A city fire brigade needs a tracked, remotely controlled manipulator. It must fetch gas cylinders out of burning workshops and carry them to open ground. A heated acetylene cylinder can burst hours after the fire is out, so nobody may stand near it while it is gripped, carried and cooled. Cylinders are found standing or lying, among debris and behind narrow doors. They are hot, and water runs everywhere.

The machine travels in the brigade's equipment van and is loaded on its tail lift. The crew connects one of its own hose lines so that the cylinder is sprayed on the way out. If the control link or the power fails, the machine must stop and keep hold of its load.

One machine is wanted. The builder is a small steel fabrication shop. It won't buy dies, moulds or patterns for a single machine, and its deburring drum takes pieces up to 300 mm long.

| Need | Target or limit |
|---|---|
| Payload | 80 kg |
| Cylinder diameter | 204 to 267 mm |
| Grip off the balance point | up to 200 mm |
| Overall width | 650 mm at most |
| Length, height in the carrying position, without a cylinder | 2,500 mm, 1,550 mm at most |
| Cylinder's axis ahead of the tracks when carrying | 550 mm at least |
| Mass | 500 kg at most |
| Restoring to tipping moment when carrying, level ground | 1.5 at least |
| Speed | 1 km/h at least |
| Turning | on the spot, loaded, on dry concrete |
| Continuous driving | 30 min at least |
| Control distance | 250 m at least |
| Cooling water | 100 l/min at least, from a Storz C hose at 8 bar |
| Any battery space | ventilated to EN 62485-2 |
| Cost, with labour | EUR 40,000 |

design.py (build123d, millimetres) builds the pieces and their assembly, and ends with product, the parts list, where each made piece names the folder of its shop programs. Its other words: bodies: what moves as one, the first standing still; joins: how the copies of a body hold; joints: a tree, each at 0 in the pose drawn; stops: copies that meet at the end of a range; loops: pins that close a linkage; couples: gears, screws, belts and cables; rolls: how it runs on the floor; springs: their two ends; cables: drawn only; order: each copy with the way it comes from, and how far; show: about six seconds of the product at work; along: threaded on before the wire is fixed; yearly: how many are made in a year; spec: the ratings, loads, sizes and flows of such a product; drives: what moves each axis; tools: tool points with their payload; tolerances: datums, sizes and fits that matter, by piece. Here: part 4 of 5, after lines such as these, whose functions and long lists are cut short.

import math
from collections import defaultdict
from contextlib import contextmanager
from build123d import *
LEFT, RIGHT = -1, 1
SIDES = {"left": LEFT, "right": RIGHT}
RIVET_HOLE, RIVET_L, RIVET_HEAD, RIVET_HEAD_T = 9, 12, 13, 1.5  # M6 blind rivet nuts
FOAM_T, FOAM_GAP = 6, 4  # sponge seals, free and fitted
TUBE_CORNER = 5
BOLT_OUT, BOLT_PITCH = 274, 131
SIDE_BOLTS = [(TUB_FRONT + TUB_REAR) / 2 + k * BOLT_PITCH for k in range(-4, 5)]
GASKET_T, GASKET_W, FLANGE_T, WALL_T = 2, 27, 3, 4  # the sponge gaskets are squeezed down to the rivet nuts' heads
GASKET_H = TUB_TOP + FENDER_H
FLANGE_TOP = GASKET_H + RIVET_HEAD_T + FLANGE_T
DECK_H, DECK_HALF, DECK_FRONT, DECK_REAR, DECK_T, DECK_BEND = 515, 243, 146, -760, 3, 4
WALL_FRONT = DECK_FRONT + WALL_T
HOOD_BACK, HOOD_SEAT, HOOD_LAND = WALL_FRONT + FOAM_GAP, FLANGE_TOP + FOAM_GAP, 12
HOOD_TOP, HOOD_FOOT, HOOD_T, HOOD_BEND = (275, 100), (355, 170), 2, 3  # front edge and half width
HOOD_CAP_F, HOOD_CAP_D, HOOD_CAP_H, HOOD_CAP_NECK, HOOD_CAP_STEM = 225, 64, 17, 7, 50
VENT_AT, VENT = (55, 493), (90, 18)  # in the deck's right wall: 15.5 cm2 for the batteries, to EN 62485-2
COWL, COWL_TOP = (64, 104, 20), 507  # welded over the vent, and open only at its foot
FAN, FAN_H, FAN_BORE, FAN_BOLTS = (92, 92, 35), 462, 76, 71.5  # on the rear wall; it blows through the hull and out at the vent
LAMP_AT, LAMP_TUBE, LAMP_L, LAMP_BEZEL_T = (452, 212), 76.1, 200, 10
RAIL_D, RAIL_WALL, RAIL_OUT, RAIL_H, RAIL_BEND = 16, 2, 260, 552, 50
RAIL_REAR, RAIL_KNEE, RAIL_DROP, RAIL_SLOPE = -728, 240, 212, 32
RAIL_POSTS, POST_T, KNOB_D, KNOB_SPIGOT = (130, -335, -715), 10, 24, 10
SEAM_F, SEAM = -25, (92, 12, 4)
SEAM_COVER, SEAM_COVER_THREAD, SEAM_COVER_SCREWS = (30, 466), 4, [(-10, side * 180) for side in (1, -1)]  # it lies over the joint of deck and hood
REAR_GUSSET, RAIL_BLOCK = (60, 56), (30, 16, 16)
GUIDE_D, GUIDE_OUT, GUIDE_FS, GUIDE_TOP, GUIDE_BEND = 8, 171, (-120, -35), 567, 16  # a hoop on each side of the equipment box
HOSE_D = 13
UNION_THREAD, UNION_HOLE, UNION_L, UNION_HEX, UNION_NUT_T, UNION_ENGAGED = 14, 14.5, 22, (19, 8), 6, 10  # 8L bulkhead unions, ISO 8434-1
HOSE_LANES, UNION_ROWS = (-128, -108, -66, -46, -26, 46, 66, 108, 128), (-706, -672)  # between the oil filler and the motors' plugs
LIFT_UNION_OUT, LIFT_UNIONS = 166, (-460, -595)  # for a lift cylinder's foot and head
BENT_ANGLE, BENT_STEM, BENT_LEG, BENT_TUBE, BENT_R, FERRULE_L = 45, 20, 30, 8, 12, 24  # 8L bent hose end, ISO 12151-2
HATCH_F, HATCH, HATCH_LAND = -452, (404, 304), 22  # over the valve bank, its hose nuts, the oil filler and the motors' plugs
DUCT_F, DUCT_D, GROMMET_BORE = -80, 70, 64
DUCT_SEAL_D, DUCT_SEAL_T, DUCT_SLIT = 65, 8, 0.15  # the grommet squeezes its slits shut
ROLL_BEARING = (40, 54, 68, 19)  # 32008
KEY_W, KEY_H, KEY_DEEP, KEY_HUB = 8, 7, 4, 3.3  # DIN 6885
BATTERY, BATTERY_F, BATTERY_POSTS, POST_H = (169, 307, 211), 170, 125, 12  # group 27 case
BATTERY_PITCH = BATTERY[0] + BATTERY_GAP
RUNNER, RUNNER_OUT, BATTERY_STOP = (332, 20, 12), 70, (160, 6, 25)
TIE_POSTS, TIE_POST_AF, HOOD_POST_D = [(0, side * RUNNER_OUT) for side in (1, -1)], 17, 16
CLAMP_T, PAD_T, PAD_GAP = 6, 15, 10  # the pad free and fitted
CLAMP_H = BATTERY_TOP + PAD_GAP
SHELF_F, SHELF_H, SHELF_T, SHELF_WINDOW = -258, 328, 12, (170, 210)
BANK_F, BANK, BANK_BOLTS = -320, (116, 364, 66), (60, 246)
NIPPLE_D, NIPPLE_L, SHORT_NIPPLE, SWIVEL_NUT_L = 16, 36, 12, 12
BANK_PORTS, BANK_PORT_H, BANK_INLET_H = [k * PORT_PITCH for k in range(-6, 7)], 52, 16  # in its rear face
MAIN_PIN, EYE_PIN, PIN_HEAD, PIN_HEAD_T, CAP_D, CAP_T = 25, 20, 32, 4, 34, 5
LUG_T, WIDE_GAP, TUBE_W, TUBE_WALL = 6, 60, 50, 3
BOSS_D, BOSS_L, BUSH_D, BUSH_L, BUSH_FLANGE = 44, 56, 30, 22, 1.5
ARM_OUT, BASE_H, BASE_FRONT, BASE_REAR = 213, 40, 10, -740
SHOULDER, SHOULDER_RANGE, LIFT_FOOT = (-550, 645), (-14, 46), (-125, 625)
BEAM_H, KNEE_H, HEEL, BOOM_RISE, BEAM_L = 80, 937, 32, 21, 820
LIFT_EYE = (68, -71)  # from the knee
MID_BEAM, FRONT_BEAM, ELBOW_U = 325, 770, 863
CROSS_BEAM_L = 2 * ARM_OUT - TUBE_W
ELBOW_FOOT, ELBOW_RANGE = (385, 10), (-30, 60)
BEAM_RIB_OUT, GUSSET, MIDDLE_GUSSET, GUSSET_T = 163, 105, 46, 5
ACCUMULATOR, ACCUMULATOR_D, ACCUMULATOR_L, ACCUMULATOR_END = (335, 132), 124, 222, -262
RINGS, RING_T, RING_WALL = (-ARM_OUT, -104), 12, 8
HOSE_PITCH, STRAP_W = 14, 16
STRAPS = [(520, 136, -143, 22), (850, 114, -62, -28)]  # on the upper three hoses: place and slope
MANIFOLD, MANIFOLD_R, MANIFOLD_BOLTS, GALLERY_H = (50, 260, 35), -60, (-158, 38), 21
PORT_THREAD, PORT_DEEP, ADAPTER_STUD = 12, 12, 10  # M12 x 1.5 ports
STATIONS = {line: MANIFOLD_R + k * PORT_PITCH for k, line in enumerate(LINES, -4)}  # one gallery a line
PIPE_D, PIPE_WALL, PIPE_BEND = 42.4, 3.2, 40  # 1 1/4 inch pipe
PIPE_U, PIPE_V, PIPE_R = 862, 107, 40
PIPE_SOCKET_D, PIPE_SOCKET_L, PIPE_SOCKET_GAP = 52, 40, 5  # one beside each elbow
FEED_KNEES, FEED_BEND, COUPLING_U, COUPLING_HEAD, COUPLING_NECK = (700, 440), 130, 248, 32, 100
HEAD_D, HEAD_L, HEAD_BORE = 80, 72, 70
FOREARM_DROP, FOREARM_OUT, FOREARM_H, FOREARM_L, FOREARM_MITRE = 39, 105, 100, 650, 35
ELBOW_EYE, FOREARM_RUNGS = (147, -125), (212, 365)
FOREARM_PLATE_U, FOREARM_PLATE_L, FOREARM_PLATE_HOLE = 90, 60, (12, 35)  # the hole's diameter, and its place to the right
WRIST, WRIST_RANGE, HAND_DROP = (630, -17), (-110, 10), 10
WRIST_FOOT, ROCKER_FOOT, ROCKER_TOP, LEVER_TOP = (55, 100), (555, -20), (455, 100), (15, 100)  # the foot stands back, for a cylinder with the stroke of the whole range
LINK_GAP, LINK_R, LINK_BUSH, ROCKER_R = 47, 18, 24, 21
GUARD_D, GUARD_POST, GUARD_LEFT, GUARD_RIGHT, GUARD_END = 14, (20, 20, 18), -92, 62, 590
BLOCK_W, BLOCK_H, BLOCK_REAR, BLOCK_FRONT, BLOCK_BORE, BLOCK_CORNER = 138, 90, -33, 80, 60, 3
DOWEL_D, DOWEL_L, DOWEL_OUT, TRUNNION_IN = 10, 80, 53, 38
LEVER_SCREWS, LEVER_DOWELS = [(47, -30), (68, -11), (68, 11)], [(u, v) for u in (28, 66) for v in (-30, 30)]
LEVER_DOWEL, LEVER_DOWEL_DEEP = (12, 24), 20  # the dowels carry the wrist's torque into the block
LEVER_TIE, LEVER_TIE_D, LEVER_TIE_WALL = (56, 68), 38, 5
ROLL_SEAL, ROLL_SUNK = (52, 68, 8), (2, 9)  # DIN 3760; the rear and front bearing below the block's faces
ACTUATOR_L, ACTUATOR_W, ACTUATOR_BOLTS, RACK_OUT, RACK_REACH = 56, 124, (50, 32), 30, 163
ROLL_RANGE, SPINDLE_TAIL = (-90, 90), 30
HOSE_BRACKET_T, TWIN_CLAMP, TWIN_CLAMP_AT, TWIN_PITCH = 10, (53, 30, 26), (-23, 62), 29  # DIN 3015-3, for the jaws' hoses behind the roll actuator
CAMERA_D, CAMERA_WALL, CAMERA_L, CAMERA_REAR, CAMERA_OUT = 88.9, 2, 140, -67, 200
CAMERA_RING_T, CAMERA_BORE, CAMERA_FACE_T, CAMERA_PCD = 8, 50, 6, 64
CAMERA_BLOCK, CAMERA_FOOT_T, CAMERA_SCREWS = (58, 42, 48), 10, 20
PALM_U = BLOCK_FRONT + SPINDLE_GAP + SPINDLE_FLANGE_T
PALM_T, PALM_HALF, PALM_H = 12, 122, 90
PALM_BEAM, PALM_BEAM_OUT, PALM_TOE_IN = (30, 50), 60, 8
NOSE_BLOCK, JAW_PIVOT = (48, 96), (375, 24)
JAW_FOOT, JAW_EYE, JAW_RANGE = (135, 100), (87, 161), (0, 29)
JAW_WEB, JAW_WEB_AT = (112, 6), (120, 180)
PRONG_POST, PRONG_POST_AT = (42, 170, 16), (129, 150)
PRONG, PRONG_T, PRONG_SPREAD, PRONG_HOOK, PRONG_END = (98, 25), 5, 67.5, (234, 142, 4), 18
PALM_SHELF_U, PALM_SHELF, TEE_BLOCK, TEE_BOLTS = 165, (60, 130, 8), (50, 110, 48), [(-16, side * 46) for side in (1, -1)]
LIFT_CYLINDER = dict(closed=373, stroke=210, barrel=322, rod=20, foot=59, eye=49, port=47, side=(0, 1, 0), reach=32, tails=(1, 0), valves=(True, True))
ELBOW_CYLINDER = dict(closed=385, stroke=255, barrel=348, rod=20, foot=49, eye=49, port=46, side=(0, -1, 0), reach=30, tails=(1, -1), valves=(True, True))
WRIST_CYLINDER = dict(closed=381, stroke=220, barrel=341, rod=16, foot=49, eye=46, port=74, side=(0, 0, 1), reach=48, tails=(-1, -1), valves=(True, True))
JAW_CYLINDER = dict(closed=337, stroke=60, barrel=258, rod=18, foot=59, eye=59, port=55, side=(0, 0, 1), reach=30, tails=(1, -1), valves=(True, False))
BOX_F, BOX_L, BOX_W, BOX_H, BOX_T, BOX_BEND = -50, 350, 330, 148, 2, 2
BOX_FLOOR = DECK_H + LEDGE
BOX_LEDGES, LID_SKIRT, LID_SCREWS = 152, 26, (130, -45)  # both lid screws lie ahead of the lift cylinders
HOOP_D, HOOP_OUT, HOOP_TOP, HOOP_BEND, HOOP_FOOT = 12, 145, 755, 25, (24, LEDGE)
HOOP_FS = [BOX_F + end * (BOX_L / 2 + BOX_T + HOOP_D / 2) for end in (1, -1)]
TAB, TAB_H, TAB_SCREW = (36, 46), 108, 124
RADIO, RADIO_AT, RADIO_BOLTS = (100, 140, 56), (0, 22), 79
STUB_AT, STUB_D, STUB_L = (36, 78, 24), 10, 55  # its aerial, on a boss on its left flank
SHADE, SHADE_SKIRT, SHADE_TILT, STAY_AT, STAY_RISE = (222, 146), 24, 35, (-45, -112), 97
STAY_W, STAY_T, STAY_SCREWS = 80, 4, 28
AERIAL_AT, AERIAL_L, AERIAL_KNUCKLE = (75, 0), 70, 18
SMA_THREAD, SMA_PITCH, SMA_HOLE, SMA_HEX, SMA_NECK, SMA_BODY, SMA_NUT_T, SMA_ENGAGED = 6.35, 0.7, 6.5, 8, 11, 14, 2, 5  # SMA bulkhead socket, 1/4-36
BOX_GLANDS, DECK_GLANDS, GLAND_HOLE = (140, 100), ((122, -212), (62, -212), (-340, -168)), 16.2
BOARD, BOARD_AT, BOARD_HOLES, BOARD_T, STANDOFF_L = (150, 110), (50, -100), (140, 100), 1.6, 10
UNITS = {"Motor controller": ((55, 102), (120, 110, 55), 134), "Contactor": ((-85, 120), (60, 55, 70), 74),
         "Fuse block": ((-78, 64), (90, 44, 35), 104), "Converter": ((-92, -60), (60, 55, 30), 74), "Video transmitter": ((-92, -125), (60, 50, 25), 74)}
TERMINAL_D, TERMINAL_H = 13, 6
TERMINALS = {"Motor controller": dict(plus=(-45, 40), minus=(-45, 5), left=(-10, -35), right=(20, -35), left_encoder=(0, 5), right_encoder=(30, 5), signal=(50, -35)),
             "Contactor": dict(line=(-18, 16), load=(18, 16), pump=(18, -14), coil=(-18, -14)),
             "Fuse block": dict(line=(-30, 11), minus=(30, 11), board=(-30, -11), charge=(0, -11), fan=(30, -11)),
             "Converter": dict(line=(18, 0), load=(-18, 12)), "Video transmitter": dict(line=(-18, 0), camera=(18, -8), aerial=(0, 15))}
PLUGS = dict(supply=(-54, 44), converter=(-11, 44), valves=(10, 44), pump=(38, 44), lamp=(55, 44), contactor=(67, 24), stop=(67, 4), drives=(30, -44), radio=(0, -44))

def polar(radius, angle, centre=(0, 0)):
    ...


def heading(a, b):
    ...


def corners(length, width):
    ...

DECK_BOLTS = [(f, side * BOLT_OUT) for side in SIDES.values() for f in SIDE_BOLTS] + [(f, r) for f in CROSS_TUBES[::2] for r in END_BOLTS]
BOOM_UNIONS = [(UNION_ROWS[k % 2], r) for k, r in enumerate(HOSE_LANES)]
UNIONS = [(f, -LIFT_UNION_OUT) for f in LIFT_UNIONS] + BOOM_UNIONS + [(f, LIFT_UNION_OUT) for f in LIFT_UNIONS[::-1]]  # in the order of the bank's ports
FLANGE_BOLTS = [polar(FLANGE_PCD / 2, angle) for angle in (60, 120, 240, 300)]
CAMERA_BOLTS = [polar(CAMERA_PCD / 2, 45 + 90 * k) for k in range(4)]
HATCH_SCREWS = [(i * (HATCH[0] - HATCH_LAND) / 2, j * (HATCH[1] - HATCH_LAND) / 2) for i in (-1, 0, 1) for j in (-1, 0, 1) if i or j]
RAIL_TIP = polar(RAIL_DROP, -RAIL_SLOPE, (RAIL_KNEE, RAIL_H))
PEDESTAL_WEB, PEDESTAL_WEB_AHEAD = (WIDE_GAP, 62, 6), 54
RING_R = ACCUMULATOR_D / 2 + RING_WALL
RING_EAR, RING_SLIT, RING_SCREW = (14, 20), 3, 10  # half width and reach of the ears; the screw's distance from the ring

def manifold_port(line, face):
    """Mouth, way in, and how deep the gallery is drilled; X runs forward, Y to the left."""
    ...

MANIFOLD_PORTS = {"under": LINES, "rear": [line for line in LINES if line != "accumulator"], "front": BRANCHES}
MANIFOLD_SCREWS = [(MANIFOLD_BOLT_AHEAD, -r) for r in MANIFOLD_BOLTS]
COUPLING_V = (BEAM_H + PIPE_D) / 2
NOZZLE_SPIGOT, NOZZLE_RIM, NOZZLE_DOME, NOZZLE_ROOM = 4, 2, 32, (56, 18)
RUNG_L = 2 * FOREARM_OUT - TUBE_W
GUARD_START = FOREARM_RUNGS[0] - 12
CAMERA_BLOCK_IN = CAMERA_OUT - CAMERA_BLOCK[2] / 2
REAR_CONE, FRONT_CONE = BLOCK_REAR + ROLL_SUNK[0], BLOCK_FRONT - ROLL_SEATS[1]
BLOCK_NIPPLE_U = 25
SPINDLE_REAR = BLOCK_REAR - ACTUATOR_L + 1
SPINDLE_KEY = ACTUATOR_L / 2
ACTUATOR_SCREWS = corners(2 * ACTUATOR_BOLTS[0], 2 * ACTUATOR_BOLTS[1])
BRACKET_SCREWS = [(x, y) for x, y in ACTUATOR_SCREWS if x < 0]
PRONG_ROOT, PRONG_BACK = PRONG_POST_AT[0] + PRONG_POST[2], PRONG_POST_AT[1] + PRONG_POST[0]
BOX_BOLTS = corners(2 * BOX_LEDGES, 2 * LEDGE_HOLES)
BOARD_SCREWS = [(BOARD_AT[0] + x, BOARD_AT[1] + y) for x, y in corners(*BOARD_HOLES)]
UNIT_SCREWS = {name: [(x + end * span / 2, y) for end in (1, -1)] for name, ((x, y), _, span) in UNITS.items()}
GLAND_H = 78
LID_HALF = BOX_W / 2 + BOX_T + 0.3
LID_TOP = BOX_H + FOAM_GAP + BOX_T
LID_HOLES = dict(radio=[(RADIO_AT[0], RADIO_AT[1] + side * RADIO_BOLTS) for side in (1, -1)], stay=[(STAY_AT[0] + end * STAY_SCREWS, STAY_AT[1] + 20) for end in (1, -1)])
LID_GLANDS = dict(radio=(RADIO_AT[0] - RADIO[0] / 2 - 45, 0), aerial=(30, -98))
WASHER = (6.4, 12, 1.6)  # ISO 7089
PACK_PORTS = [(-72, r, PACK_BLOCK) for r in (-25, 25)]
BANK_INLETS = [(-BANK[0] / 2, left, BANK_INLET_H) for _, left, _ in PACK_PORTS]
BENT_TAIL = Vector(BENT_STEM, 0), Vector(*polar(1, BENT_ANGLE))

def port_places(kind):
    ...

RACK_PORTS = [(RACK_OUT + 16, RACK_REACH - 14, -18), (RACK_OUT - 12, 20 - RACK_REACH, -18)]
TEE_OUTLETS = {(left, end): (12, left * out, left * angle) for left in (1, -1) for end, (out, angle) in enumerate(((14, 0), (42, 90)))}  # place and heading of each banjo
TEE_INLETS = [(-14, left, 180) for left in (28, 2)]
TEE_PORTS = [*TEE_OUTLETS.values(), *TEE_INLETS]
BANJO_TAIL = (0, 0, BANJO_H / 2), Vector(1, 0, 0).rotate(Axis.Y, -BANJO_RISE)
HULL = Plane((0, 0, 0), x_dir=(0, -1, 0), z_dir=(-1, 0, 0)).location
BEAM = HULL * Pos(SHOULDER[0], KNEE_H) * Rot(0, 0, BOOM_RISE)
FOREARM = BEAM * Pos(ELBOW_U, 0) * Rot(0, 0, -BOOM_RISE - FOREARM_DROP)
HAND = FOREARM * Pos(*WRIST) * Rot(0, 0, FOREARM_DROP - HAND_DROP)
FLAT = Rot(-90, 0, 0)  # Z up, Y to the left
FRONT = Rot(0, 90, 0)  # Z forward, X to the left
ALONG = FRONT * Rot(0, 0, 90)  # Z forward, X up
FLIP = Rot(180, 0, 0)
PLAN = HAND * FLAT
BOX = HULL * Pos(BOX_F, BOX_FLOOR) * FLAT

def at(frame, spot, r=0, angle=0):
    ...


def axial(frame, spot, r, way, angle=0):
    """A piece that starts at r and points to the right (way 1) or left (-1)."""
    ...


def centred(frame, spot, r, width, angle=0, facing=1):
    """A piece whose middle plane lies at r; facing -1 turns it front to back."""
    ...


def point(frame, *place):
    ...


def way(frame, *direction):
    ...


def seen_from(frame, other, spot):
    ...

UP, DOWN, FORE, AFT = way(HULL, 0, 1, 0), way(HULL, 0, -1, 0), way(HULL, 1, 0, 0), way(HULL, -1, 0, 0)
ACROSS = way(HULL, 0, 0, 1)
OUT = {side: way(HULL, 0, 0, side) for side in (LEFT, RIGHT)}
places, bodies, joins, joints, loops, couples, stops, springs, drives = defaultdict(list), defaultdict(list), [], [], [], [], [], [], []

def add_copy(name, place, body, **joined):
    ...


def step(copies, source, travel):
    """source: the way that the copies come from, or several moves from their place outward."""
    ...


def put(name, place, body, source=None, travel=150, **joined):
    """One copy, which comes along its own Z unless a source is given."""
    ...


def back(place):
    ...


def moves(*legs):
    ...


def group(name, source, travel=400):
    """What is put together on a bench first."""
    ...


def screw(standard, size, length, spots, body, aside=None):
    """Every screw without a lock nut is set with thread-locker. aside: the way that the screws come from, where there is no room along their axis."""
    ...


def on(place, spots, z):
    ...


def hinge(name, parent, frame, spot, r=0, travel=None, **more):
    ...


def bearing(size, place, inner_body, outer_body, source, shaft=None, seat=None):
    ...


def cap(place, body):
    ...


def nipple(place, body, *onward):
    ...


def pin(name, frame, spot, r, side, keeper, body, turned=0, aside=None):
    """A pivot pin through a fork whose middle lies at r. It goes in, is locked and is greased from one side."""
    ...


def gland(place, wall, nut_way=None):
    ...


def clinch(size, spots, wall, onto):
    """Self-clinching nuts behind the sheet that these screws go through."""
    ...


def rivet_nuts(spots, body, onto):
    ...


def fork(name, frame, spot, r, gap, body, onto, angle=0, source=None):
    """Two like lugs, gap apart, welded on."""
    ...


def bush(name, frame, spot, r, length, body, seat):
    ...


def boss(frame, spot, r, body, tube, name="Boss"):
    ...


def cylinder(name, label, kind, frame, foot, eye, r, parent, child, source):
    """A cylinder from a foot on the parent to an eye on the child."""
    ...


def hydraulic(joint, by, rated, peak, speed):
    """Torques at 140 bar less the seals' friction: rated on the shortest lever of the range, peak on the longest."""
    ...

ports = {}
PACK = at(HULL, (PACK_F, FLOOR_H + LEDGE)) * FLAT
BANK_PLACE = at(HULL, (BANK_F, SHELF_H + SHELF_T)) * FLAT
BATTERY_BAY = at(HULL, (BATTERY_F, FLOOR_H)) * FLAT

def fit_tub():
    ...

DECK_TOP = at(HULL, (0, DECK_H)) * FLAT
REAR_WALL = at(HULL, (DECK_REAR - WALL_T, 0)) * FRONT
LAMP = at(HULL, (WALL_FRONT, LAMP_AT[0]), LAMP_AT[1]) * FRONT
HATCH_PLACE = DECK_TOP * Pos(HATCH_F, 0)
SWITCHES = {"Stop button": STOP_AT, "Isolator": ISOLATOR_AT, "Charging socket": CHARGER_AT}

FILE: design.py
def fit_upper_hull():
    put("Deck gasket", at(HULL, (0, GASKET_H)) * FLAT, "hull")
    with group("upper hull", UP):
        flange = put("Deck flange", at(HULL, (0, GASKET_H + RIVET_HEAD_T)) * FLAT, "hull")
        deck = put("Deck", at(HULL, (DECK_REAR, 0)) * FRONT, "hull", UP, weld=flange)
        front = put("Front wall", at(HULL, (DECK_FRONT, 0)) * FRONT, "hull", UP, weld=[flange, deck])
        rear = put("Rear wall", REAR_WALL, "hull", UP, weld=[flange, deck])
        put("Vent cowl", axial(HULL, (VENT_AT[0], COWL_TOP - COWL[0]), DECK_HALF + COWL[2], LEFT, 90), "hull", OUT[RIGHT], weld=deck)
        tube = put("Lamp tube", LAMP, "hull", weld=front)
        put("Lamp bezel", LAMP * Pos(0, 0, LAMP_L - 3), "hull", weld=tube)
        for side, out in OUT.items():
            r, middle = side * ARM_OUT, DECK_H + BASE_H / 2
            base = put("Base rail", at(HULL, (BASE_REAR, middle), r) * FRONT, "hull", UP, weld=deck)
            for f, end in ((BASE_FRONT, 1), (BASE_REAR, -1)):
                put("Base cap", at(HULL, (f, middle), r) * Rot(0, 90 * end, 0), "hull", weld=base)
            ears = fork("Shoulder ear", HULL, SHOULDER, r, WIDE_GAP, "hull", base)
            put("Pedestal web", at(HULL, (SHOULDER[0] + PEDESTAL_WEB_AHEAD, DECK_H + BASE_H + PEDESTAL_WEB[1] / 2), r) * FRONT, "hull", UP, weld=[base, *ears])
            fork("Lift bracket", HULL, LIFT_FOOT, r, WIDE_GAP, "hull", base)
            put("Seam strap", axial(HULL, (SEAM_F, FLANGE_TOP + SEAM[0] / 2), side * DECK_HALF, side, 90), "hull", weld=deck)
            put("Rear gusset", centred(HULL, (DECK_REAR - WALL_T, FLANGE_TOP), side * (DECK_HALF - DECK_T), DECK_T), "hull", AFT, weld=[flange, rear])
            put("Box guide", at(HULL, (0, 0), side * GUIDE_OUT), "hull", UP, weld=deck)
            posts = [put("Rail post", at(HULL, (f, 0), side * DECK_HALF) * Rot(0, -90 * side, 0) * Pos(0, 0, -POST_T / 2), "hull", out, weld=[deck, flange]) for f in RAIL_POSTS]
            posts.append(put("Rail foot", centred(HULL, (0, 0), side * RAIL_OUT, LUG_T), "hull", UP, weld=flange))
            rail = put("Rail", at(HULL, (0, 0), side * RAIL_OUT), "hull", UP, weld=posts)
            for spot, angle in (((RAIL_REAR, RAIL_H), 180), (RAIL_TIP, -RAIL_SLOPE)):
                put("Rail knob", at(HULL, spot, side * RAIL_OUT, angle) * FRONT * Pos(0, 0, -KNOB_SPIGOT), "hull", weld=rail)
            if side == RIGHT:
                put("Rail block", at(HULL, (RAIL_POSTS[0] - RAIL_BLOCK[2] / 2, RAIL_H), RAIL_OUT) * FRONT, "hull", UP, weld=rail)
        for end in (1, -1):
            put("Ledge", DECK_TOP * Pos(BOX_F + end * BOX_LEDGES, 0) * Rot(0, 0, 90), "hull", weld=deck)
        put("Duct", DECK_TOP * Pos(DUCT_F, 0), "hull", weld=deck)
        for f, end in zip(HOOP_FS, (1, -1)):
            feet = [put("Hoop foot", DECK_TOP * Pos(f, side * HOOP_OUT), "hull", weld=deck) for side in OUT]
            hoop = put("Hoop", at(HULL, (f, 0)) * FRONT, "hull", UP, weld=feet)
            for side in OUT:
                place = at(HULL, (BOX_F + end * BOX_L / 2, BOX_FLOOR + TAB_H), side * (TAB_SCREW + TAB[0] / 2 - 8)) * Rot(0, 90 * end, 0) * Rot(0, 0, 90 + 90 * side * end)
                put("Box tab", place, "hull", back(place), 20, weld=hoop)
        put("Lamp", LAMP * Pos(0, 0, LAMP_L + LAMP_BEZEL_T), "hull")
        inside = LAMP * Pos(0, 0, -WALL_T) * FLIP
        put("Gland M12", inside, "hull", moves((AFT, 10), (OUT[LEFT], 100), (AFT, 50), (DOWN, 150)))
        for name, (h, r) in SWITCHES.items():
            put(name, REAR_WALL * Pos(-r, h) * FLIP, "hull")
            put("Lock ring", REAR_WALL * Pos(-r, h, WALL_T), "hull", moves((FORE, 50), (way(HULL, 0, 0, -r), 100), (DOWN, 150)))
        fan = REAR_WALL * Pos(0, FAN_H) * FLIP
        put("Fan", fan, "hull")
        screw("ISO4762", 4, 40, on(fan, corners(FAN_BOLTS, FAN_BOLTS), FAN[2]), "hull")
        rivet_nuts(on(HATCH_PLACE, HATCH_SCREWS, 0), "hull", [deck] * len(HATCH_SCREWS))
        put("Hood back seal", at(HULL, (WALL_FRONT, 0)) * FRONT, "hull", travel=30, glue=front)
        put("Hood foot seal", at(HULL, (0, FLANGE_TOP)) * FLAT, "hull", moves((FORE, 25), (UP, 200)), glue=flange)
        for f, r in DECK_GLANDS:
            gland(DECK_TOP * Pos(f, -r), DECK_T, moves((DOWN, 10), (way(HULL, BANK_F - f, 0, -r), 150), (DOWN, 150)))
        for f, r in UNIONS:
            put("Bulkhead union", DECK_TOP * Pos(f, -r), "hull", travel=40)
            put("Union nut", DECK_TOP * Pos(f, -r, -DECK_T) * FLIP, "hull")
    for side, out in OUT.items():
        screw("ISO4017", 6, 16, [at(HULL, (f, FLANGE_TOP), side * BOLT_OUT) * FLAT for f in SIDE_BOLTS], "hull", out)
    screw("ISO4017", 6, 16, [at(HULL, (f, FLANGE_TOP), r) * FLAT for f, r in DECK_BOLTS if abs(r) < BOLT_OUT], "hull")
    for f, r in sorted(UNIONS):  # the hoses from the bank are screwed on through the hatch
        to_hatch = (max(HATCH_F - HATCH[0] / 3 - f, 0), 0, -r / 3)
        put("Hose end", DECK_TOP * Pos(f, -r, UNION_ENGAGED - UNION_L) * FLIP, "hull", moves((DOWN, UNION_ENGAGED + 2), (way(HULL, *to_hatch), math.hypot(*to_hatch)), (UP, 200)))
    put("Hatch gasket", HATCH_PLACE, "hull")
    put("Hatch", HATCH_PLACE * Pos(0, 0, RIVET_HEAD_T), "hull")
    screw("ISO4017", 6, 16, on(HATCH_PLACE, HATCH_SCREWS, RIVET_HEAD_T + DECK_T), "hull")


def fit_batteries():
    """Each is lowered by its handles through the opening under the hood, and slid along the runners to its place."""
    rear, front = on(BATTERY_BAY, [(end * BATTERY_PITCH / 2, 0) for end in (-1, 1)], RUNNER[2])
    post = lambda battery, side: battery * Pos(0, -side * BATTERY_POSTS, BATTERY[2] + POST_H)
    with group("rear battery", moves((FORE, BATTERY_PITCH - 16), (UP, 500))):  # its leads are bolted on under the opening, and have slack for the slide
        put("Battery", rear, "hull")
        screw("ISO4017", 8, 12, [post(rear, side) for side in OUT], "hull")
    put("Battery", front, "hull", moves((AFT, 16), (UP, 500)))
    for place in on(BATTERY_BAY, TIE_POSTS, RUNNER[2]):
        with group(f"tie post {len(places['Tie post']) + 1}", UP, 500):
            put("Tie post", place * Rot(0, 0, 90), "hull")
            screw("ROD", 8, 25, [place * Pos(0, 0, 2 - RUNNER[2]) * FLIP], "hull")
    clamp = at(HULL, (BATTERY_F, CLAMP_H)) * FLAT
    with group("battery clamp", moves((UP, PAD_T + 2), (FORE, 70), (UP, 400))):
        plate = put("Battery clamp", clamp, "hull")
        put("Hood post", clamp * Pos(HOOD_CAP_F - BATTERY_F, 0, CLAMP_T), "hull", weld=plate)
        put("Battery pad", clamp * Pos(0, 0, -PAD_T), "hull", DOWN, glue=plate)
    screw("ISO4017", 8, 20, on(clamp, TIE_POSTS, CLAMP_T), "hull")
    put("Main fuse", post(front, RIGHT) * Rot(0, 0, 180), "hull", UP, 400)
    screw("ISO4017", 8, 16, [post(front, RIGHT) * Pos(0, 0, 3)], "hull")
    screw("ISO4017", 8, 12, [post(front, LEFT)], "hull")
    crown = DECK_TOP * Pos(HOOD_CAP_F, 0, -HOOD_T)
    with group("hood", UP):
        put("Hood cap", crown, "hull", weld=put("Hood", at(HULL, (HOOD_BACK, DECK_H)) * FLAT * FLIP, "hull"))
    screw("ISO10642", 8, 30, [crown * Pos(0, 0, HOOD_CAP_H)], "hull")
    cover = DECK_TOP * Pos(WALL_FRONT, 0)
    put("Seam cover", cover, "hull", moves((FORE, 14), (UP, 300)))
    screw("ISO7380", SEAM_COVER_THREAD, 12, on(cover, SEAM_COVER_SCREWS, HOOD_T), "hull")


LID = BOX * Pos(0, 0, LID_TOP)
STAY = LID * Pos(*STAY_AT) * Rot(90, 0, 0) * Rot(0, -90, 0)
SHADE_PLACE = STAY * Pos(0, STAY_RISE) * Rot(0, 0, SHADE_TILT) * Pos(SHADE[1] / 2 - 66, STAY_T + BOX_T) * FRONT * FLAT * FLIP
AERIAL = SHADE_PLACE * Pos(*AERIAL_AT, BOX_T) * FLIP
BOARD_PLACE = BOX * Pos(*BOARD_AT, STANDOFF_L)


def fit_box():
    unit_screws = on(BOX, sum(UNIT_SCREWS.values(), []), BOX_T + 3)
    tab_screws = [BOX * Pos(0, 0, TAB_H) * Rot(0, 90 * end, 0) * Pos(0, side * TAB_SCREW, BOX_L / 2 + BOX_T) for end in (1, -1) for side in OUT]
    lid_screws = [BOX * Pos(x, side * LID_HALF, BOX_H - 12) * Rot(-90 * side, 0, 0) for side in OUT for x in LID_SCREWS]
    with group("equipment box", UP):
        box = put("Box", BOX, "hull")
        clinch(4, unit_screws, BOX_T + 3, box)
        clinch(5, tab_screws, 2 * BOX_T, box)
        clinch(5, lid_screws, LID_HALF - BOX_W / 2 + BOX_T, box)
        for place in on(BOX, BOARD_SCREWS, 0):
            put("Standoff", place, "hull", DOWN, press=box)
        put("Control board", BOARD_PLACE, "hull")
        screw("ISO4762", 3, 8, on(BOARD_PLACE, corners(*BOARD_HOLES), BOARD_T), "hull")
        for name, (spot, _, _) in UNITS.items():
            put(name, BOX * Pos(*spot, BOX_T), "hull")
        screw("ISO4762", 4, 8, unit_screws, "hull")
        for x in BOX_GLANDS:
            gland(BOX * Pos(x, BOX_W / 2, GLAND_H) * FLAT, BOX_T)
    screw("ISO4017", 8, 12, on(BOX, BOX_BOLTS, BOX_T), "hull")
    for wall in (tab_screws[:2], tab_screws[2:]):
        screw("ISO7380", 5, 8, wall, "hull")
    duct = BOX * Pos(DUCT_F - BOX_F, 0, BOX_T)
    grommet = put("Duct grommet", duct, "hull", press=box)
    put("Duct seal", duct * Pos(0, 0, -DUCT_SEAL_T), "hull", press=grommet)  # once the leads are drawn through
    with group("lid", UP):
        lid = put("Lid", BOX * Pos(-BOX_L / 2, 0) * Rot(90, 0, 0) * FRONT, "hull")
        clinch(5, on(LID, sum(LID_HOLES.values(), []), 0), BOX_T, lid)
        put("Lid gasket", LID * Pos(0, 0, -BOX_T - FOAM_T), "hull", DOWN, glue=lid)
        put("Radio", LID * Pos(*RADIO_AT), "hull")
        screw("ISO7380", 5, 8, on(LID, LID_HOLES["radio"], 3), "hull")
        put("Stub aerial", LID * Pos(*RADIO_AT) * Pos(*STUB_AT), "hull")
        for spot in LID_GLANDS.values():
            gland(LID * Pos(*spot), BOX_T)
        with group("aerial plate", UP):
            stay = put("Stay", STAY * Pos(0, 0, -STAY_W / 2), "hull")
            put("Aerial plate", SHADE_PLACE, "hull", back(SHADE_PLACE), weld=stay)
            put("Aerial socket", AERIAL, "hull", back(AERIAL), 30)
            put("Socket nut", AERIAL * Pos(0, 0, BOX_T), "hull", travel=30)
        screw("ISO7380", 5, 10, on(LID, LID_HOLES["stay"], STAY_T), "hull")
        put("Aerial", AERIAL * Pos(0, 0, SMA_NECK - SMA_ENGAGED), "hull")
    for wall in (lid_screws[:2], lid_screws[2:]):
        screw("ISO7380", 5, 8, wall, "hull")


MANIFOLD_V = -BEAM_H / 2 - RIVET_HEAD_T - MANIFOLD[2]
MANIFOLD_PLACE = at(BEAM, (MID_BEAM, MANIFOLD_V)) * FLAT
COUPLING = at(BEAM, (COUPLING_U, COUPLING_V), PIPE_R) * FRONT
NOZZLE = at(BEAM, (BEAM_L + HEAD_L - NOZZLE_SPIGOT, 0), ARM_OUT) * ALONG
LIFT_TOP = (SHOULDER[0] + LIFT_EYE[0], KNEE_H + LIFT_EYE[1])
LIFT_ADAPTER = (port_places(LIFT_CYLINDER)[1], LIFT_CYLINDER["reach"] + UNION_HEX[1])  # where the thread on the head port begins


def fit_lift_cylinders():
    lifts = []
    for label, side in SIDES.items():
        lifts += cylinder(f"{label} lift", "Lift cylinder", LIFT_CYLINDER, HULL, LIFT_FOOT, LIFT_TOP, side * ARM_OUT, "hull", "shoulder", UP)
        pin("Long pin", HULL, LIFT_FOOT, side * ARM_OUT, side, "lift_foot", "hull")
        inboard = places["Lift cylinder barrel"][-1] * Pos(*LIFT_ADAPTER) * Rot(0, 0, 90) * Rot(-90 * side, 0, 0)  # the hose bows away from the shoulder's ear
        put("Bent hose end", inboard, f"{label} lift barrel", way(inboard, 1, 0, 0), 30)
    hydraulic("shoulder", lifts[:2], 3000, 4900, 8)  # both cylinders lift, and the figures are for the pair


def fit_boom():
    body, knee, up, ahead = "shoulder", (SHOULDER[0], KNEE_H), way(BEAM, 0, 1, 0), way(BEAM, 1, 0, 0)
    hinge(body, "hull", HULL, SHOULDER, 0, SHOULDER_RANGE)
    with group("boom", UP):
        beams, bosses = {}, {}
        middle = put("Middle beam", centred(BEAM, (MID_BEAM, 0), 0, CROSS_BEAM_L), body)
        for side, out in OUT.items():
            r = side * ARM_OUT
            beams[side] = put("Side beam", at(BEAM, (0, 0), r) * ALONG, body, out, weld=middle)
            upright = put("Upright", at(HULL, SHOULDER, r, 90) * ALONG * Pos(0, 0, -HEEL), body, DOWN, weld=beams[side])
            fork("Knee gusset", HULL, knee, r, TUBE_W, body, [upright, beams[side]])
            bosses[side] = boss(HULL, SHOULDER, r, body, upright)
        front = put("Front beam", centred(BEAM, (FRONT_BEAM, 0), 0, CROSS_BEAM_L), body, up, weld=list(beams.values()))
        for side in OUT:
            fork("Elbow ear", BEAM, (ELBOW_U, 0), side * FOREARM_OUT, WIDE_GAP, body, front, source=ahead)
            fork("Elbow foot lug", BEAM, ELBOW_FOOT, side * FOREARM_OUT, TUBE_W, body, middle, source=ahead)
            put("Beam rib", centred(BEAM, (FRONT_BEAM + TUBE_W / 2, 0), side * BEAM_RIB_OUT, LUG_T), body, ahead, weld=front)
            corner = at(BEAM, (FRONT_BEAM - TUBE_W / 2, TUBE_CORNER - BEAM_H / 2), side * CROSS_BEAM_L / 2) * FLAT * Rot(0, 0, 90 if side > 0 else 180)
            put("Corner gusset", corner, body, back(corner), weld=[front, beams[side]])
            corner = axial(at(BEAM, (MID_BEAM + TUBE_W / 2, TUBE_CORNER + GUSSET_T / 2 - BEAM_H / 2), side * CROSS_BEAM_L / 2) * FLAT, (0, 0), -side * GUSSET_T / 2, side)
            put("Middle gusset", corner, body, way(BEAM, 0, -1, 0), weld=[middle, beams[side]])
        rings = [put("Clamp ring", centred(BEAM, ACCUMULATOR, r, RING_T), body, up, weld=onto) for r, onto in zip(RINGS, (beams[LEFT], middle))]
        head = put("Spray head", at(BEAM, (BEAM_L, 0), ARM_OUT) * ALONG, body, weld=beams[RIGHT])
        put("Nozzle", NOZZLE, body, weld=head)
        last = put("Down pipe", at(BEAM, (PIPE_U, HEAD_BORE / 2), ARM_OUT) * FLAT, body, weld=head)
        last = put("Pipe elbow", at(BEAM, (PIPE_U, PIPE_V - PIPE_BEND), ARM_OUT - PIPE_BEND) * Rot(0, -90, 0), body, up, weld=last)
        last = put("Cross pipe", at(BEAM, (PIPE_U, PIPE_V), PIPE_R + PIPE_BEND), body, up, weld=last)
        put("Pipe socket", axial(BEAM, (PIPE_U, PIPE_V), ARM_OUT - PIPE_BEND - PIPE_SOCKET_GAP, LEFT), body, weld=last)
        last = put("Pipe elbow", at(BEAM, (PIPE_U - PIPE_BEND, PIPE_V), PIPE_R + PIPE_BEND) * FLAT, body, up, weld=last)
        saddle = put("Pipe saddle", at(BEAM, (FRONT_BEAM - LUG_T / 2, PIPE_V), PIPE_R) * FRONT, body, up, weld=front)
        with group("feed pipe", up, 150):
            last = put("Feed pipe", at(BEAM, (0, 0), PIPE_R), body, weld=[last, saddle])
            put("Pipe socket", at(BEAM, (PIPE_U - PIPE_BEND - PIPE_SOCKET_GAP - PIPE_SOCKET_L, PIPE_V), PIPE_R) * FRONT, body, weld=last)
        put("Water coupling", COUPLING, body, up, weld=[middle, last])
        for side in OUT:
            bush("Main bush", HULL, SHOULDER, side * ARM_OUT, BOSS_L, body, bosses[side])
        put("Accumulator", at(BEAM, ACCUMULATOR, ACCUMULATOR_END), body, OUT[LEFT], 300, clamp=rings)
        for r in RINGS:
            screw("ISO4762", 6, 30, [at(BEAM, (ACCUMULATOR[0] - RING_EAR[0], ACCUMULATOR[1] + RING_R + RING_SCREW), r) * FRONT * FLIP], body)
        rivet_nuts([place * FLIP for place in on(MANIFOLD_PLACE, MANIFOLD_SCREWS, MANIFOLD[2] + RIVET_HEAD_T)], body, [middle] * 2)
        with group("manifold", back(MANIFOLD_PLACE), 150):
            put("Manifold", MANIFOLD_PLACE, body)
            for face, lines in MANIFOLD_PORTS.items():
                for start, inward, _ in (manifold_port(line, face) for line in lines):
                    put("Hose adapter", MANIFOLD_PLACE * Plane(start, z_dir=-Vector(inward)).location, body, travel=2 * ADAPTER_STUD)
        screw("ISO4762", 6, 50, [place * FLIP for place in on(MANIFOLD_PLACE, MANIFOLD_SCREWS, 0)], body)
    for side in OUT:
        pin("Main pin", HULL, SHOULDER, side * ARM_OUT, -side, "shoulder", "hull")
        pin("Short pin", HULL, LIFT_TOP, side * ARM_OUT, -side, "lift_eye", body)


def fit_forearm():
    body, up = "elbow", way(FOREARM, 0, 1, 0)
    hinge(body, "shoulder", FOREARM, (0, 0), 0, ELBOW_RANGE)
    with group("forearm", way(BEAM, 1, 0, 0)):
        tubes, bosses = {}, []
        rungs = [put("Rung", centred(FOREARM, (FOREARM_RUNGS[0], 0), 0, RUNG_L), body)]
        for side, out in OUT.items():
            r = side * FOREARM_OUT
            tubes[side] = put("Forearm tube", at(FOREARM, (-HEEL, 0), r) * ALONG, body, out, weld=rungs[0])
            bosses += [(spot, r, boss(FOREARM, spot, r, body, tubes[side], name)) for spot, name in (((0, 0), "Boss"), (ROCKER_FOOT, "Boss"), (WRIST, "Wrist boss"))]
            fork("Elbow lug", FOREARM, (0, 0), r, TUBE_W, body, tubes[side])
        rungs.append(put("Rung", centred(FOREARM, (FOREARM_RUNGS[1], 0), 0, RUNG_L), body, up, weld=list(tubes.values())))
        lug, _ = fork("Wrist foot lug", FOREARM, (0, 0), FOREARM_OUT, TUBE_W, body, tubes[RIGHT])
        put("Forearm plate", at(FOREARM, (FOREARM_PLATE_U, FOREARM_H / 2 - TUBE_CORNER - TUBE_WALL)) * FLAT, body, weld=[tubes[LEFT], lug])
        for side, tube in tubes.items():
            put("Forearm cap", at(FOREARM, (FOREARM_L, 0), side * FOREARM_OUT, FOREARM_MITRE) * ALONG, body, weld=tube)
        top, guards = FOREARM_H / 2, []
        for name, r, stands in (("Long guard", GUARD_LEFT, [(FOREARM_RUNGS[0], tubes[LEFT]), (GUARD_END, tubes[LEFT])]), ("Short guard", GUARD_RIGHT, list(zip(FOREARM_RUNGS, rungs)))):
            posts = [put("Guard post", at(FOREARM, (u, top), r) * FLAT, body, weld=onto) for u, onto in stands]
            guards.append(put(name, at(FOREARM, (GUARD_START, top + GUARD_POST[2] + GUARD_D / 2), r) * FRONT, body, up, weld=posts))
        put("Cross guard", at(FOREARM, (FOREARM_RUNGS[0], top + GUARD_POST[2] + 1.5 * GUARD_D), GUARD_LEFT - 10), body, up, weld=guards)
        for spot, r, seat in bosses:
            if spot != ROCKER_FOOT or r > 0:
                bush("Main bush", FOREARM, spot, r, BOSS_L, body, seat)
        for side in OUT:
            nipple(at(FOREARM, WRIST, side * FOREARM_OUT) * Pos(BOSS_D / 2, 0) * FRONT, body)
    eye, rams = seen_from(BEAM, FOREARM, ELBOW_EYE), []
    for label, side in SIDES.items():
        r = side * FOREARM_OUT
        pin("Main pin", BEAM, (ELBOW_U, 0), r, -side, "elbow", "shoulder", aside=DOWN)
        rams += cylinder(f"{label} elbow", "Elbow cylinder", ELBOW_CYLINDER, BEAM, ELBOW_FOOT, eye, r, "shoulder", body, moves((way(BEAM, 1, -0.4, 0), 60), (DOWN, 150)))
        pin("Short pin", BEAM, ELBOW_FOOT, r, -side, "elbow_foot", "shoulder", aside=way(BEAM, 1, -1, 0))
        pin("Short pin", FOREARM, ELBOW_EYE, r, -side, "elbow_eye", body)
    hydraulic(body, rams[:2], 1950, 4100, 9)  # both cylinders lift, and the figures are for the pair


CAMERA_V = CAMERA_BLOCK[1] / 2 + CAMERA_FOOT_T + CAMERA_D / 2
CAMERA = at(HAND, (CAMERA_REAR, CAMERA_V), -CAMERA_OUT) * FRONT
ACTUATOR = at(HAND, (BLOCK_REAR - ACTUATOR_L, 0)) * FRONT
TWIN_PLACE = ACTUATOR * Pos(*TWIN_CLAMP_AT, -HOSE_BRACKET_T) * FLIP

def fit_wrist():
    body, ahead, behind = "wrist", way(HAND, 1, 0, 0), way(HAND, -1, 0, 0)
    hinge(body, "elbow", HAND, (0, 0), 0, WRIST_RANGE)
    hinge("hand", body, HAND * FRONT, (0, 0), 0, ROLL_RANGE)
    along, r = lambda u: at(HAND, (u, 0)) * FRONT, FOREARM_OUT
    put("Rocker sleeve", centred(FOREARM, ROCKER_FOOT, r, WIDE_GAP), "rocker")
    for side in OUT:
        put("Rocker", centred(FOREARM, ROCKER_FOOT, r + side * (WIDE_GAP + LUG_T) / 2, LUG_T, heading(ROCKER_FOOT, ROCKER_TOP)), "rocker", way(FOREARM, -1, 1, 0))
    head = axial(FOREARM, ROCKER_FOOT, r + WIDE_GAP / 2 + LUG_T + PIN_HEAD_T, LEFT)
    put("Rocker pin", head, "rocker", back(head))
    cap(head * Pos(0, 0, PIN_HEAD_T + WIDE_GAP + 2 * LUG_T), "rocker")
    nipple(head * FLIP, "rocker")
    with group("wrist block", ahead):
        seat = put("Wrist block", along(BLOCK_REAR), body)
        cone, _ = bearing(32008, along(FRONT_CONE), "hand", body, ahead, seat=seat)
        put("Roll seal", along(BLOCK_FRONT - ROLL_SEAL[2]), body, press=seat)
        spindle = put("Spindle", along(SPINDLE_REAR), "hand", travel=200, press=cone)
        put("Cone spacer", along(REAR_CONE + ROLL_BEARING[3]), "hand", behind)
        bearing(32008, along(REAR_CONE), "hand", body, behind, seat=seat)
        put("Long key", along(SPINDLE_REAR) * Pos(SPINDLE_TAIL / 2 - KEY_DEEP, 0, SPINDLE_KEY) * FRONT, "hand", press=spindle)
        actuator = [add_copy("Roll actuator", ACTUATOR, body), add_copy("Roll pinion", ACTUATOR, "hand")]
        step(actuator, behind, 100)  # on flange sealant; it closes the rear of the bore
        put("Hose bracket", ACTUATOR * Pos(0, 0, -HOSE_BRACKET_T), body, behind)
        screw("ISO4762", 8, 70, [ACTUATOR * Pos(*spot) * FLIP for spot in ACTUATOR_SCREWS if spot not in BRACKET_SCREWS], body)
        screw("ISO4762", 8, 80, [ACTUATOR * Pos(*spot, -HOSE_BRACKET_T) * FLIP for spot in BRACKET_SCREWS], body)
        put("Twin clamp", TWIN_PLACE, body)
        screw("ISO4017", 8, 35, [TWIN_PLACE * Pos(0, 0, TWIN_CLAMP[2])], body)
        cap(ACTUATOR * FLIP, "hand")
        nipple(at(HAND, (BLOCK_NIPPLE_U, BLOCK_H / 2)) * FLAT, body)
        lever = at(HAND, (0, 0), BLOCK_W / 2)
        with group("lever fork", OUT[RIGHT], 50):
            inner = put("Inner lever", lever, body)
            tie = put("Lever tie", lever * Pos(*LEVER_TIE, LUG_T), body, weld=inner)
            put("Outer lever", lever * Pos(0, 0, LUG_T + WIDE_GAP), body, weld=tie)
        screw("ISO10642", 6, 20, on(lever, LEVER_SCREWS, LUG_T), body)
        for place in on(lever, LEVER_DOWELS, LUG_T - LEVER_DOWEL[1]):  # their holes were reamed through the welded fork and the bare block, screwed together
            put("Lever dowel", place, body, travel=100, press=[seat, inner])
    hydraulic("hand", actuator, 300, 300, 20)
    put("Thrust ring", axial(HAND, (0, 0), -BLOCK_W / 2, LEFT), body, ahead)
    right = put("Lever trunnion", axial(HAND, (0, 0), TRUNNION_IN, RIGHT), body)  # a plain pivot: its cross dowel only keeps it in
    left = put("Camera trunnion", axial(HAND, (0, 0), -TRUNNION_IN, LEFT), body)
    for side, trunnion in ((LEFT, left), (RIGHT, right)):
        put("Dowel", at(HAND, (0, -DOWEL_L / 2), side * DOWEL_OUT) * FLAT, body, press=[seat, trunnion])
    with group("camera", OUT[LEFT]):
        tube = put("Camera tube", CAMERA, body)
        put("Camera back", CAMERA * FLIP, body, weld=tube)
        put("Camera ring", CAMERA * Pos(0, 0, CAMERA_L), body, weld=tube)
        foot = at(HAND, (0, CAMERA_BLOCK[1] / 2), -CAMERA_OUT) * FLAT
        put("Camera foot", foot, body, back(foot), weld=tube)
        face = CAMERA * Pos(0, 0, CAMERA_L + CAMERA_RING_T)
        with group("camera face", ahead):
            put("Camera face", face, body)
            put("Camera", face, body, behind)
        screw("ISO7380", 4, 12, on(face, CAMERA_BOLTS, CAMERA_FACE_T), body)
        put("Gland M12", CAMERA * FLIP * Pos(0, 0, WALL_T), body)
        put("Camera block", centred(HAND, (0, 0), -CAMERA_OUT, CAMERA_BLOCK[2]), body, back(foot))
        washers = on(foot * FLIP, [(end * CAMERA_SCREWS, 0) for end in (1, -1)], CAMERA_BLOCK[1])
        for place in washers:
            put("Washer M6", place, body)
        screw("ISO4762", 6, 50, [place * Pos(0, 0, WASHER[2]) for place in washers], body)
    cap(axial(HAND, (0, 0), -CAMERA_BLOCK_IN - CAMERA_BLOCK[2], LEFT), body)

    lever_top = seen_from(FOREARM, HAND, LEVER_TOP)
    hinge("rocker", "elbow", FOREARM, ROCKER_FOOT, r)
    hinge("link", "rocker", FOREARM, ROCKER_TOP, r)
    loops.append({"between": ["link", body], "at": point(FOREARM, *lever_top, r), "axis": ACROSS})
    with group("link", way(FOREARM, 0, 1, 0)):
        spacer = put("Link spacer", centred(FOREARM, lever_top, r, LINK_GAP), "link")
        for side, link in zip(OUT, fork("Link", FOREARM, ROCKER_TOP, r, LINK_GAP, "link", spacer, heading(ROCKER_TOP, lever_top))):
            for spot in (ROCKER_TOP, lever_top):
                put("Link bush", axial(FOREARM, spot, r + side * LINK_GAP / 2, side), "link", travel=20, press=link)
    pin("Long pin", HAND, LEVER_TOP, r, RIGHT, "lever", body)
    ram = cylinder("wrist", "Wrist cylinder", WRIST_CYLINDER, FOREARM, WRIST_FOOT, ROCKER_TOP, r, "elbow", "rocker", way(FOREARM, 0, 1, 0))
    pin("Short pin", FOREARM, WRIST_FOOT, r, LEFT, "wrist_foot", "elbow")
    pin("Long pin", FOREARM, ROCKER_TOP, r, RIGHT, "rocker", "rocker", heading(ROCKER_FOOT, ROCKER_TOP))
    hydraulic(body, ram, 555, 950, 20)


TEE_PLACE = PLAN * Pos(PALM_SHELF_U, 0, PALM_BEAM[1] / 2 + PALM_SHELF[2])


def banjo(x, y, angle):
    return at(TEE_PLACE, (x, y), TEE_BLOCK[2], angle)


def fit_gripper():
    ahead, face = way(HAND, 1, 0, 0), PALM_U + PALM_T
    palm = at(HAND, (PALM_U, 0)) * FRONT
    with group("palm", ahead):
        plate = put("Palm plate", palm, "hand")
        beams = [put("Palm beam", at(PLAN, (face, left * PALM_BEAM_OUT), 0, -left * PALM_TOE_IN) * ALONG * Rot(0, 0, 90 - 90 * left), "hand", ahead, weld=plate) for left in (1, -1)]
        nose = put("Palm nose", centred(PLAN, (JAW_PIVOT[0], 0), 0, BOSS_L), "hand", ahead, weld=beams)
        for left in (1, -1):
            fork("Palm lug", axial(PLAN, (0, 0), 0, left), JAW_FOOT, 0, WIDE_GAP, "hand", plate, source=ahead)
        put("Palm shelf", PLAN * Pos(PALM_SHELF_U, 0, PALM_BEAM[1] / 2), "hand", weld=beams)
        for left in (1, -1):
            bush("Main bush", PLAN, (JAW_PIVOT[0], left * JAW_PIVOT[1]), 0, BOSS_L, "hand", nose)
    screw("ISO4762", 10, 25, on(palm, FLANGE_BOLTS, PALM_T), "hand")
    put("Tee block", TEE_PLACE, "hand")
    screw("ISO4762", 6, 55, on(TEE_PLACE, TEE_BOLTS, TEE_BLOCK[2]), "hand")
    for spot in TEE_PORTS:
        put("Banjo", banjo(*spot), "hand", travel=60)
    for label, left in (("left", 1), ("right", -1)):
        body, pivot = f"{label} jaw", (JAW_PIVOT[0], left * JAW_PIVOT[1])
        jaw = axial(PLAN, pivot, 0, left)
        hinge(body, "hand", jaw * FLIP, (0, 0), 0, JAW_RANGE)
        with group(body, ahead):
            if left > 0:
                web = put("Jaw web", jaw * Pos(JAW_WEB_AT[0], JAW_WEB_AT[1] + JAW_WEB[1]) * Rot(90, 0, 0), body)
            else:
                post = jaw * Pos(PRONG_POST_AT[0], PRONG_POST_AT[1] + PRONG_POST[0] / 2) * Rot(90, 0, 0) * FRONT
                web = put("Prong post", post, body)
                for z in (PRONG_SPREAD, -PRONG_SPREAD):
                    prong = put("Prong", jaw * Pos(PRONG_ROOT + PRONG[0] / 2, PRONG_BACK, z) * Rot(90, 0, 0), body, ahead, weld=web)
                    for upper in (1, -1):
                        put("Prong flange", centred(jaw, (0, 0), z + upper * (PRONG[1] + PRONG_T) / 2, PRONG_T), body, ahead, weld=[web, prong])
            fork("Finger plate" if left > 0 else "Prong arm", jaw, (0, 0), 0, WIDE_GAP, body, web)
        pin("Main pin", jaw, (0, 0), 0, -left, "jaw", body)
        foot, eye = (JAW_FOOT[0], left * JAW_FOOT[1]), (pivot[0] + JAW_EYE[0], pivot[1] + left * JAW_EYE[1])
        ram = cylinder(body, "Jaw cylinder", JAW_CYLINDER, PLAN, foot, eye, 0, "hand", body, way(PLAN, 0, left, 0))
        pin("Long pin", axial(PLAN, (0, 0), 0, left), JAW_FOOT, 0, -left, "jaw_foot", "hand")
        pin("Long pin", jaw, JAW_EYE, 0, -left, "jaw_eye", body)
        hydraulic(body, ram, 950, 1400, 13)  # both jaws hang on one valve and close together


fit_tub()
fit_upper_hull()
fit_batteries()
fit_lift_cylinders()
fit_box()
fit_boom()
fit_forearm()
fit_wrist()
fit_gripper()
for *strap, r, slope in STRAPS:
    put("Hose strap", at(BEAM, strap, r, slope) * FRONT, "shoulder", UP)

# ---------------------------------------------------------------- hoses and cables

RED, RUBBER = "#b3201c rubber", "black rubber"
BEND_RATIO = 3.3
cables = []


def lay(diameter, finish, *holds):
    """holds: body, place and, if it is not left to its neighbours, the direction there."""
    spots = [Vector(hold[1]) for hold in holds]
    through = []
    for k, (body, place, *direction) in enumerate(holds):
        if not direction:
            come, go = spots[k] - spots[k - 1], spots[k + 1] - spots[k]
            direction = [(come * go.length / come.length + go * come.length / go.length).normalized()]
        through.append([body, list(place), [round(v, 4) for v in direction[0]]])
    cables.append({"d": diameter, "finish": finish, "through": through})


def held(body, frame):
    return lambda *place, to=None: (body, point(frame, *place), *([way(frame, *to)] if to else []))


def into(outlet):
    body, place, direction = outlet
    return body, place, [-v for v in direction]


def mouth(body, frame, root, tail, length=NIPPLE_L):
    return held(body, frame)(*(Vector(root) + Vector(tail) * length), to=tail)


def bends(diameter, *places):
    """Straight runs between corners in the hull, each corner rounded."""
    spots = [Vector(point(HULL, *place)) for place in places]
    ways = [(b - a).normalized() for a, b in zip(spots, spots[1:])]
    holds = [("hull", spots[0], ways[0])]
    for spot, come, go in zip(spots[1:], ways, ways[1:]):
        setback = BEND_RATIO * diameter * math.tan(math.radians(come.get_angle(go)) / 2)
        holds += [("hull", spot - come * setback, come), ("hull", spot + go * setback, go)]
    holds.append(("hull", spots[-1], ways[-1]))
    return [(body, [round(v, 3) for v in place], tuple(direction)) for k, (body, place, direction) in enumerate(holds) if not k or (place - holds[k - 1][1]).length > 2]


def wire(diameter, *places):
    lay(diameter, RUBBER, *bends(diameter, *places))


in_hull, in_beam, in_forearm, in_wrist, in_palm = held("hull", HULL), held("shoulder", BEAM), held("elbow", FOREARM), held("wrist", HAND), held("hand", HAND)
BANK_MOUTH, HOSE_LAYER = BANK_F - BANK[0] / 2 - NIPPLE_L, SHELF_H + SHELF_T + BANK_PORT_H
OUTLET_U, OUTLET_V = MID_BEAM - MANIFOLD[0] / 2 - NIPPLE_L, MANIFOLD_V + GALLERY_H
BUNDLE = dict(roll_a=-160, jaws_open=-143, jaws_shut=-126, roll_b=-85, wrist_head=-68, wrist_foot=-51)  # where each crosses the middle beam


def above_deck(f, r):
    return mouth("hull", DECK_TOP, (f, -r, UNION_HEX[1]), (0, 0, 1))


def feed_loop(r, sag):
    """Round behind the uprights and forward in a hanging loop."""
    rear = 0.75 * r - 100
    return [in_hull(-835 + sag, 690, rear), in_hull(-735, 850 - sag, rear), in_hull(-590, 935 - sag, 0.9 * r - 80), in_hull(-520 + sag / 2, 815, r - 50), in_hull(-408 + sag / 2, 745 - sag / 2, 1.3 * r - 20)]


def port(line, face):
    start, inward, _ = manifold_port(line, face)
    return mouth("shoulder", MANIFOLD_PLACE, start, -Vector(inward))


def bundle(k):
    """From the distributor, under the accumulator, over the elbow and under the guard: three hoses wide, two high."""
    (line, r), across, upper = list(BUNDLE.items())[k], (k % 3 - 1) * HOSE_PITCH, k < 3
    top, start = BEAM_H / 2 + 13, STATIONS[line]
    rear, radius = OUTLET_U - (80 if upper else 25), (top - OUTLET_V) / 2  # slack for the elbow and the wrist
    strapped = [in_beam(u, v, middle + across, to=(*polar(1, slope), 0)) for u, v, middle, slope in STRAPS]
    first, last = strapped if upper else (in_beam(520, 108, BUNDLE["wrist_head"] + across), in_beam(850, 96, -62 + across))
    return [port(line, "rear"), in_beam(rear, OUTLET_V, start, to=(-1, 0, 0)), in_beam(rear - radius, top - radius, (start + r) / 2, to=(0, 2 * radius, r - start)),
            *[in_beam(u, top, r, to=(1, 0, 0)) for u in (rear, MID_BEAM + 45)], first, in_beam(690, 142 + HOSE_PITCH * upper, (-110 if upper else -88) + across), last,
            in_forearm(70, 72 + HOSE_PITCH * upper, -48 + across)]


def lay_hoses():
    for outlet, inlet in zip(PACK_PORTS, BANK_INLETS):
        lay(HOSE_D, RUBBER, mouth("hull", PACK, outlet, (0, 0, 1)), in_hull(-433, 313, -outlet[1], to=(0, 1, 0)), into(mouth("hull", BANK_PLACE, inlet, (-1, 0, 0), SHORT_NIPPLE)))
    for r, (f, lane) in zip(BANK_PORTS, UNIONS):
        swerve = [(BANK_MOUTH - 14, HOSE_LAYER, r), (BANK_MOUTH - 50, HOSE_LAYER, lane)] * (lane in HOSE_LANES)
        lay(HOSE_D, RED, *bends(HOSE_D, (BANK_MOUTH, HOSE_LAYER, r), *swerve, (f, HOSE_LAYER, lane), (f, DECK_H + UNION_ENGAGED - UNION_L - NIPPLE_L, lane)))
    for (label, side), bent in zip(SIDES.items(), places["Bent hose end"]):  # the head's hose keeps a radius of 5 diameters with the boom right up
        foot, head = ports[f"{label} lift"][0], mouth(f"{label} lift barrel", bent, *BENT_TAIL, BENT_LEG)
        lay(HOSE_D, RED, above_deck(LIFT_UNIONS[0], side * LIFT_UNION_OUT), in_hull(-425, 640, side * 166), in_hull(-318, 684, side * 197), into(foot))
        lay(HOSE_D, RED, above_deck(LIFT_UNIONS[1], side * LIFT_UNION_OUT), in_hull(-581, 627, side * 151), in_hull(-530, 673, side * 133), in_hull(-464, 696, side * 146), into(head))
    foot, head = ports["left elbow"]
    lay(HOSE_D, RED, port("elbow_foot", "under"), in_beam(364, -195, -10), in_beam(464, -202, -55), in_beam(509, -139, -85), into(foot))
    lay(HOSE_D, RED, port("elbow_head", "under"), in_beam(362, -204, 20), in_beam(480, -211, -75), in_beam(533, -151, -102), into(head))
    foot, head = ports["right elbow"]
    lay(HOSE_D, RED, port("elbow_foot", "front"), in_beam(462, -69, -10), in_beam(541, -114, 31), in_beam(539, -111, 72), into(foot))
    lay(HOSE_D, RED, port("elbow_head", "front"), in_beam(431, -78, 54), in_beam(457, -127, 64), in_beam(499, -156, 86), in_beam(560, -137, 104), into(head))
    for k, (union, (line, r)) in enumerate(zip(BOOM_UNIONS, STATIONS.items())):
        end = [in_beam(170, -160, r), into(port(line, "rear"))] if line.startswith("elbow") else [in_beam(255, -225 - 8 * (k % 3), r), into(port(line, "under"))]
        lay(HOSE_D, RED, above_deck(*union), *feed_loop(22 * (k - 4), (0, 24, 12, 36)[k % 4]), *end)

    under_guard = lambda k, u: in_forearm(u, FOREARM_H / 2 + 10 + HOSE_PITCH * (k < 3), -48 + (k % 3 - 1) * HOSE_PITCH, to=(1, 0, 0))
    for k, side, inlet in zip((1, 2), OUT, TEE_INLETS):  # the loop between the forearm's tubes pays out as the wrist bends, the arch as it rolls
        lane, r = side * TWIN_PITCH / 2 - TWIN_CLAMP_AT[0], -inlet[1]
        loop = [in_forearm(u, v, lane, to=to) for u, v, to in ((375, 60, (1, -0.1, 0)), (420, 12, (0, -1, 0)), (420, -70, (0, -1, 0)), (472, -122, (1, 0, 0)), (524, -70, (0, 1, 0)))]
        clamped = [held("wrist", TWIN_PLACE)(-side * TWIN_PITCH / 2, y, TWIN_CLAMP[2] / 2, to=(0, -1, 0)) for y in (TWIN_CLAMP[1] / 2, -TWIN_CLAMP[1] / 2)]
        lay(HOSE_D, RED, *bundle(k), under_guard(k, 200), under_guard(k, 235), *loop, *clamped, in_wrist(-128, 185, lane), in_wrist(-65, 252, (2 * lane + r) / 3),
            in_wrist(15, 232, (lane + 2 * r) / 3), in_wrist(55, 155, r), into(mouth("hand", banjo(*inlet), *BANJO_TAIL)))
    top, bottom = [into(mouth("wrist", ACTUATOR, root, (0, -end, 0))) for root, end in zip(RACK_PORTS, (1, -1))]
    lay(HOSE_D, RED, *bundle(0), under_guard(0, 200), under_guard(0, 385), *[in_forearm(436, v, -64, to=(0, -1, 0)) for v in (22, -50)],
        in_forearm(478, -92, -60, to=(1, 0, 0.1)), in_forearm(520, -50, -50, to=(0, 1, 0.1)), in_wrist(-107, 52, -RACK_PORTS[0][0], to=(0, 1, 0)), top)
    lay(HOSE_D, RED, *bundle(3), under_guard(3, 200), under_guard(3, 380), in_forearm(440, 30, -40), in_forearm(500, -45, -20), bottom)
    foot, head = ports["wrist"]  # both hoses cross close to the elbow's axis, so that they pass under the water pipe as the forearm rises
    lay(HOSE_D, RED, *bundle(5)[:-2], in_beam(785, 56, 5), in_forearm(-44, 57, 109), in_forearm(3, 69, 155), into(foot))
    lay(HOSE_D, RED, *bundle(4)[:-2], in_beam(801, 93, -38), in_forearm(-28, 64, 74), in_forearm(12, 68, 140), in_forearm(170, 70, 157), into(head))
    lay(HOSE_D, RED, port("accumulator", "front"), in_beam(450, 5, STATIONS["accumulator"], to=(0, 1, 0)), in_beam(455, 74, 0), in_beam(418, 125, 55), in_beam(369, ACCUMULATOR[1], 58),
        in_beam(*ACCUMULATOR, ACCUMULATOR_END + ACCUMULATOR_L + 24, to=(0, 0, -1)))
    for label, side in SIDES.items():
        outlets = [mouth("hand", banjo(*TEE_OUTLETS[-side, end]), *BANJO_TAIL) for end in (0, 1)]
        foot, head = ports[f"{label} jaw"]
        lay(HOSE_D, RED, outlets[0], in_palm(304, 112, side * 30), in_palm(352, 87, side * 99), in_palm(300, 52, side * 134), into(foot))
        lay(HOSE_D, RED, outlets[1], in_palm(186, 100, side * 124), in_palm(222, 62, side * 158), in_palm(275, 36, side * 152), into(head))


def terminal(unit, name):
    (x, y), size, _ = UNITS[unit]
    along, left = TERMINALS[unit][name]
    return BOX_F + x + along, BOX_FLOOR + BOX_T + size[2] + TERMINAL_H, -y - left


def plug(name):
    return BOX_F + BOARD_AT[0] + PLUGS[name][0], BOX_FLOOR + STANDOFF_L + BOARD_T, -BOARD_AT[1] - PLUGS[name][1]


def over(place, h):
    return place[0], h, place[2]


def arch(start, end, h):
    return start, over(start, h), over(end, h), end
